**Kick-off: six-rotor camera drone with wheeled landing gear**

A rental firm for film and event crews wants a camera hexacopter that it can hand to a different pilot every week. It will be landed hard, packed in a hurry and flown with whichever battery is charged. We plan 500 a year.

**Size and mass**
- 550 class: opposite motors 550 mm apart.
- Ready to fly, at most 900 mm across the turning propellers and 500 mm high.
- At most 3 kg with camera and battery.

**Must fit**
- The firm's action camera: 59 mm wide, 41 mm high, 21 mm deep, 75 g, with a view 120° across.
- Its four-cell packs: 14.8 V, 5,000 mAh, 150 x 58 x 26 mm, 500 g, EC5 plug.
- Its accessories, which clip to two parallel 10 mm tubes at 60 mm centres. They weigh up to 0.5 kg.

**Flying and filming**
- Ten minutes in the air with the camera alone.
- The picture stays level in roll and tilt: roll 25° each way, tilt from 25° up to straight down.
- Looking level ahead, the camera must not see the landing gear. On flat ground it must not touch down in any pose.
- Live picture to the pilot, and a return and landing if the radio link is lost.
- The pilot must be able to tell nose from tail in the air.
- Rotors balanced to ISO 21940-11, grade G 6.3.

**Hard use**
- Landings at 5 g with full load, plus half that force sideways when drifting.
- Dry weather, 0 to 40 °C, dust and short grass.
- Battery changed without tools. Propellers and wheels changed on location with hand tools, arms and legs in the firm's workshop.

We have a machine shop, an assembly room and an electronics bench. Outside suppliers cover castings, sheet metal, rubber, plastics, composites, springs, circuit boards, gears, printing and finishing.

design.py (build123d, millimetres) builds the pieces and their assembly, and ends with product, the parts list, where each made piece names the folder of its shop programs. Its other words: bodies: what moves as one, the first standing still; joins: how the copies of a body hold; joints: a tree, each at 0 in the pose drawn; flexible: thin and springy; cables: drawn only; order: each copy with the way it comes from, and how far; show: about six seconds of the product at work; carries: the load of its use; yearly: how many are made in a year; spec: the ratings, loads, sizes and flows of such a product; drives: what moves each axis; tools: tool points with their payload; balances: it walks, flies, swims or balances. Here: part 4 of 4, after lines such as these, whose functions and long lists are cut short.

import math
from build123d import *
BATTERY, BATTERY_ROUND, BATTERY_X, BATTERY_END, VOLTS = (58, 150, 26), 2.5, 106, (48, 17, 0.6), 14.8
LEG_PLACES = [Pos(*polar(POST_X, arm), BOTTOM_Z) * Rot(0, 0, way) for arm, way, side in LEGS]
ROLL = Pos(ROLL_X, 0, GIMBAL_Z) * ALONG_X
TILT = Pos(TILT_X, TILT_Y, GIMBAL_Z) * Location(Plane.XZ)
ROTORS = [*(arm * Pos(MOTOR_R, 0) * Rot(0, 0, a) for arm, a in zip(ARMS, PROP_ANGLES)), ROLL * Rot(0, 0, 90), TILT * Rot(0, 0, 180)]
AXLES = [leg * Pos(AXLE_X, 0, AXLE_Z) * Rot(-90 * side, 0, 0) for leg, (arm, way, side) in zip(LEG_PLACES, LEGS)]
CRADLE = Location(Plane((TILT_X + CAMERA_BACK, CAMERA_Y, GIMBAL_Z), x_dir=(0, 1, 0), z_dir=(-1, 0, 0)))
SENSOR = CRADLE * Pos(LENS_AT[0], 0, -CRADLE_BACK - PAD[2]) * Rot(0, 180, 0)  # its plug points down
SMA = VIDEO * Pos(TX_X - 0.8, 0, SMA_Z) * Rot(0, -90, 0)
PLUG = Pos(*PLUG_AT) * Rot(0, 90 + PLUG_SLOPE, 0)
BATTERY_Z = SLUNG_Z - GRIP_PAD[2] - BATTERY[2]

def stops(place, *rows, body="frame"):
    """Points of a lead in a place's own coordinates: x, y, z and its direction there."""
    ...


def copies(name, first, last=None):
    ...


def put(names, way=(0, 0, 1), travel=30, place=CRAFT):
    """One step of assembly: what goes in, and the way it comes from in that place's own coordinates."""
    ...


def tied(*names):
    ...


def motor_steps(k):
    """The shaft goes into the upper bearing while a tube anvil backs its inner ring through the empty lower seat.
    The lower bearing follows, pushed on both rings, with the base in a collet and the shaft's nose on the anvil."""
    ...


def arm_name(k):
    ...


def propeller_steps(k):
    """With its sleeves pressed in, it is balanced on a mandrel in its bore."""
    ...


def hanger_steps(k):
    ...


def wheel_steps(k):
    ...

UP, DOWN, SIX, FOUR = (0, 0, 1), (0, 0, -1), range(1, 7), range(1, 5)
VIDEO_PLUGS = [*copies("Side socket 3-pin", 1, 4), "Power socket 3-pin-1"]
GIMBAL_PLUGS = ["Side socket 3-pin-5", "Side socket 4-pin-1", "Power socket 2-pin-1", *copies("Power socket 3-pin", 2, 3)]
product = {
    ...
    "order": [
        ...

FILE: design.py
        {"group": "top", "steps": [
            {"put": ["Deck-1"]}, put("Mast foot-1"), put(copies("Foot screw", 1, 4), UP, 12), put(copies("Foot nut", 1, 4), DOWN, 8), put("Top plate-1", DOWN),
            put(copies("Deck screw", 1, 6), UP, 10), put(copies("Deck nut", 1, 6), DOWN, 8),
            {"group": "transmitter", "steps": [
                {"put": ["Transmitter-1", "Antenna jack-1"]}, put("Heat sink-1"), put(["Fan frame-1", "Fan rotor-1"]), put(copies("Fan screw", 1, 4), UP, 20),
                put("Riser pad-1"), {"group": "video board", "steps": [{"put": ["Video board-1"]}, put(VIDEO_PLUGS, UP, 10)]}, put("@video board")]},
            put("@transmitter"), put(copies("Transmitter screw", 1, 3), DOWN, 10), put("Foam pad-3", DOWN, 8), put("Receiver-1", DOWN), tied(*copies("Receiver tie", 1, 2))]},
        put("@top"), put(copies("Top screw", 1, 24), UP, 10), put("Antenna-1", UP, 15, SMA),
        {"group": "mast", "steps": [
            {"put": ["Puck dish-1"]}, put("Satellite module-1"), put("Strain relief-1"), put("Puck dome-1"), put("Puck seat-1", DOWN), put("Mast-1", DOWN)]},
        put("@mast"), put("Mast screw-1", (0, 1, 0), 10),
        {"group": "tray", "steps": [
            {"put": ["Battery tray-1"]}, *[step for k in (5, 6) for step in (hanger_steps(k), put(f"@hanger {k}"))], put(copies("Tray screw", 1, 4), DOWN, 10),
            put(copies("Grip pad", 1, 2), DOWN, 10), put(copies("Rail", 1, 2), (-1, 0, 0), 30), put(copies("Rail stop", 1, 2), (1, 0, 0), 20)]},
        put("@tray", (1, 0, 0), 290),

        {"group": "gimbal", "steps": [
            {"put": ["Gimbal post-1"]}, motor_steps(7), put("@motor 7", UP, 30, ROLL), put(copies("Motor screw", 25, 28), DOWN, 15, ROLL),
            put("Head plate-1"), put(copies("Column screw", 1, 2), UP, 10), put(copies("Spacer", 1, 4), UP, 10),
            {"group": "gimbal board", "steps": [{"put": ["Gimbal board-1"]}, put(GIMBAL_PLUGS, UP, 10)]},
            put("@gimbal board"), put(copies("Spacer", 5, 8), UP, 10), put("Floating plate-1"), put(copies("Stack screw", 1, 4), UP, 25),
            put(copies("Stack nut", 1, 4), DOWN, 6),
            {"group": "camera link", "steps": [
                {"put": ["Tilt housing-1"]}, motor_steps(8), put("@motor 8", UP, 30, TILT), put(copies("Motor screw", 29, 32), DOWN, 15, TILT),
                put("Roll arm-1", (1, 0, 0), 30), put(copies("Lug screw", 1, 2), UP, 15, TILT),
                {"group": "cradle", "steps": [{"put": ["Cradle-1"]}, put("Foam pad-5", UP, 8, SENSOR), put("Sensor board-1", UP, 10, SENSOR),
                                              put("Sensor socket-1", UP, 10, SENSOR), put("Sensor cover-1", UP, 15, SENSOR), put(copies("Cover screw", 1, 2), UP, 10, SENSOR)]},
                put("Link sleeve-2", DOWN, 15, TILT), put("@cradle", DOWN, 15, TILT), put("Link clip-2", (-1, 0, 0), 15, ROTORS[7]), put("Set screw-2", UP, 10, CRADLE)]},
            put("Link sleeve-1", DOWN, 15, ROLL), put("@camera link", DOWN, 30, ROLL), put("Link clip-1", (-1, 0, 0), 15, ROTORS[6]), put("Set screw-1", UP, 10),
            put(["Camera body-1", "Camera front-1", "Camera lens-1"], UP, 30, CRADLE), put("Camera clamp-1", UP, 15, CRADLE), put(copies("Clamp screw", 1, 2), UP, 30, CRADLE),
            tied("Cradle tie-1", "Plate tie-1", "Cup tie-1", "Head tie-1")]},
        {"group": "mount", "steps": [{"put": ["Gimbal mount-1"]}, put(copies("Rail clip", 1, 4)), put(copies("Clip screw", 1, 4), DOWN, 30)]},
        put("@mount", (-1, 0, 0), 100), put(copies("Pinch screw", 1, 4), UP, 15), put(copies("Damper", 1, 4), DOWN, 10), put("@gimbal", DOWN, 20), tied(*copies("Safety cord", 1, 2)),
        *[step for k in FOUR for step in wheel_steps(k)],
        put("Battery-1", DOWN), tied(*copies("Battery strap", 1, 2)), put("Module plug-1", DOWN, 15), put("Battery plug-1", UP, 15, PLUG),
        *[step for k in SIX for step in (propeller_steps(k), put(f"@propeller {k}"))], put(copies("Propeller screw", 1, 12), UP, 10),
    ],
    "show": [{"move": {**{f"rotor {k}": angle * (1 if k % 2 else -1) for k in SIX}, "fan": angle, **aim}, "seconds": 1.2, "steady": True}
             for angle, aim in ((400, {}), (1200, {"tilt": -90}), (2070, {"tilt": -20, "roll": 30}), (3030, {"tilt": 30, "roll": -30}), (3960, {"tilt": 0, "roll": 0}))],
    "carries": [{"on": copies("Rail", 1, 2), "newtons": 5}],
    "spec": {
        "grams": 2440,
        "volts": VOLTS, "run_hours": 0.17,
        "loads": [{"on": arm_name(3), "newtons": 12, "way": UP, "at": list(ROTORS[2].position)},  # a rotor at its current limit
                  {"on": "Leg-1", "newtons": 30, "way": UP, "at": list(AXLES[0].position)},  # a quarter of a 5 g landing; both plates and the arm roots bear it as one box
                  {"on": "Leg-2", "newtons": round(math.hypot(30, 15)), "way": stops(LEG_PLACES[1], (0, 0, 0, 0, 15, 30))[0][2], "at": list(AXLES[1].position)},  # the same, drifting
                  {"on": "Battery-1", "newtons": 25, "way": DOWN, "at": [BATTERY_X, 0, BATTERY_Z + BATTERY[2] / 2]}],  # the pack in its straps at 5 g
    },
}
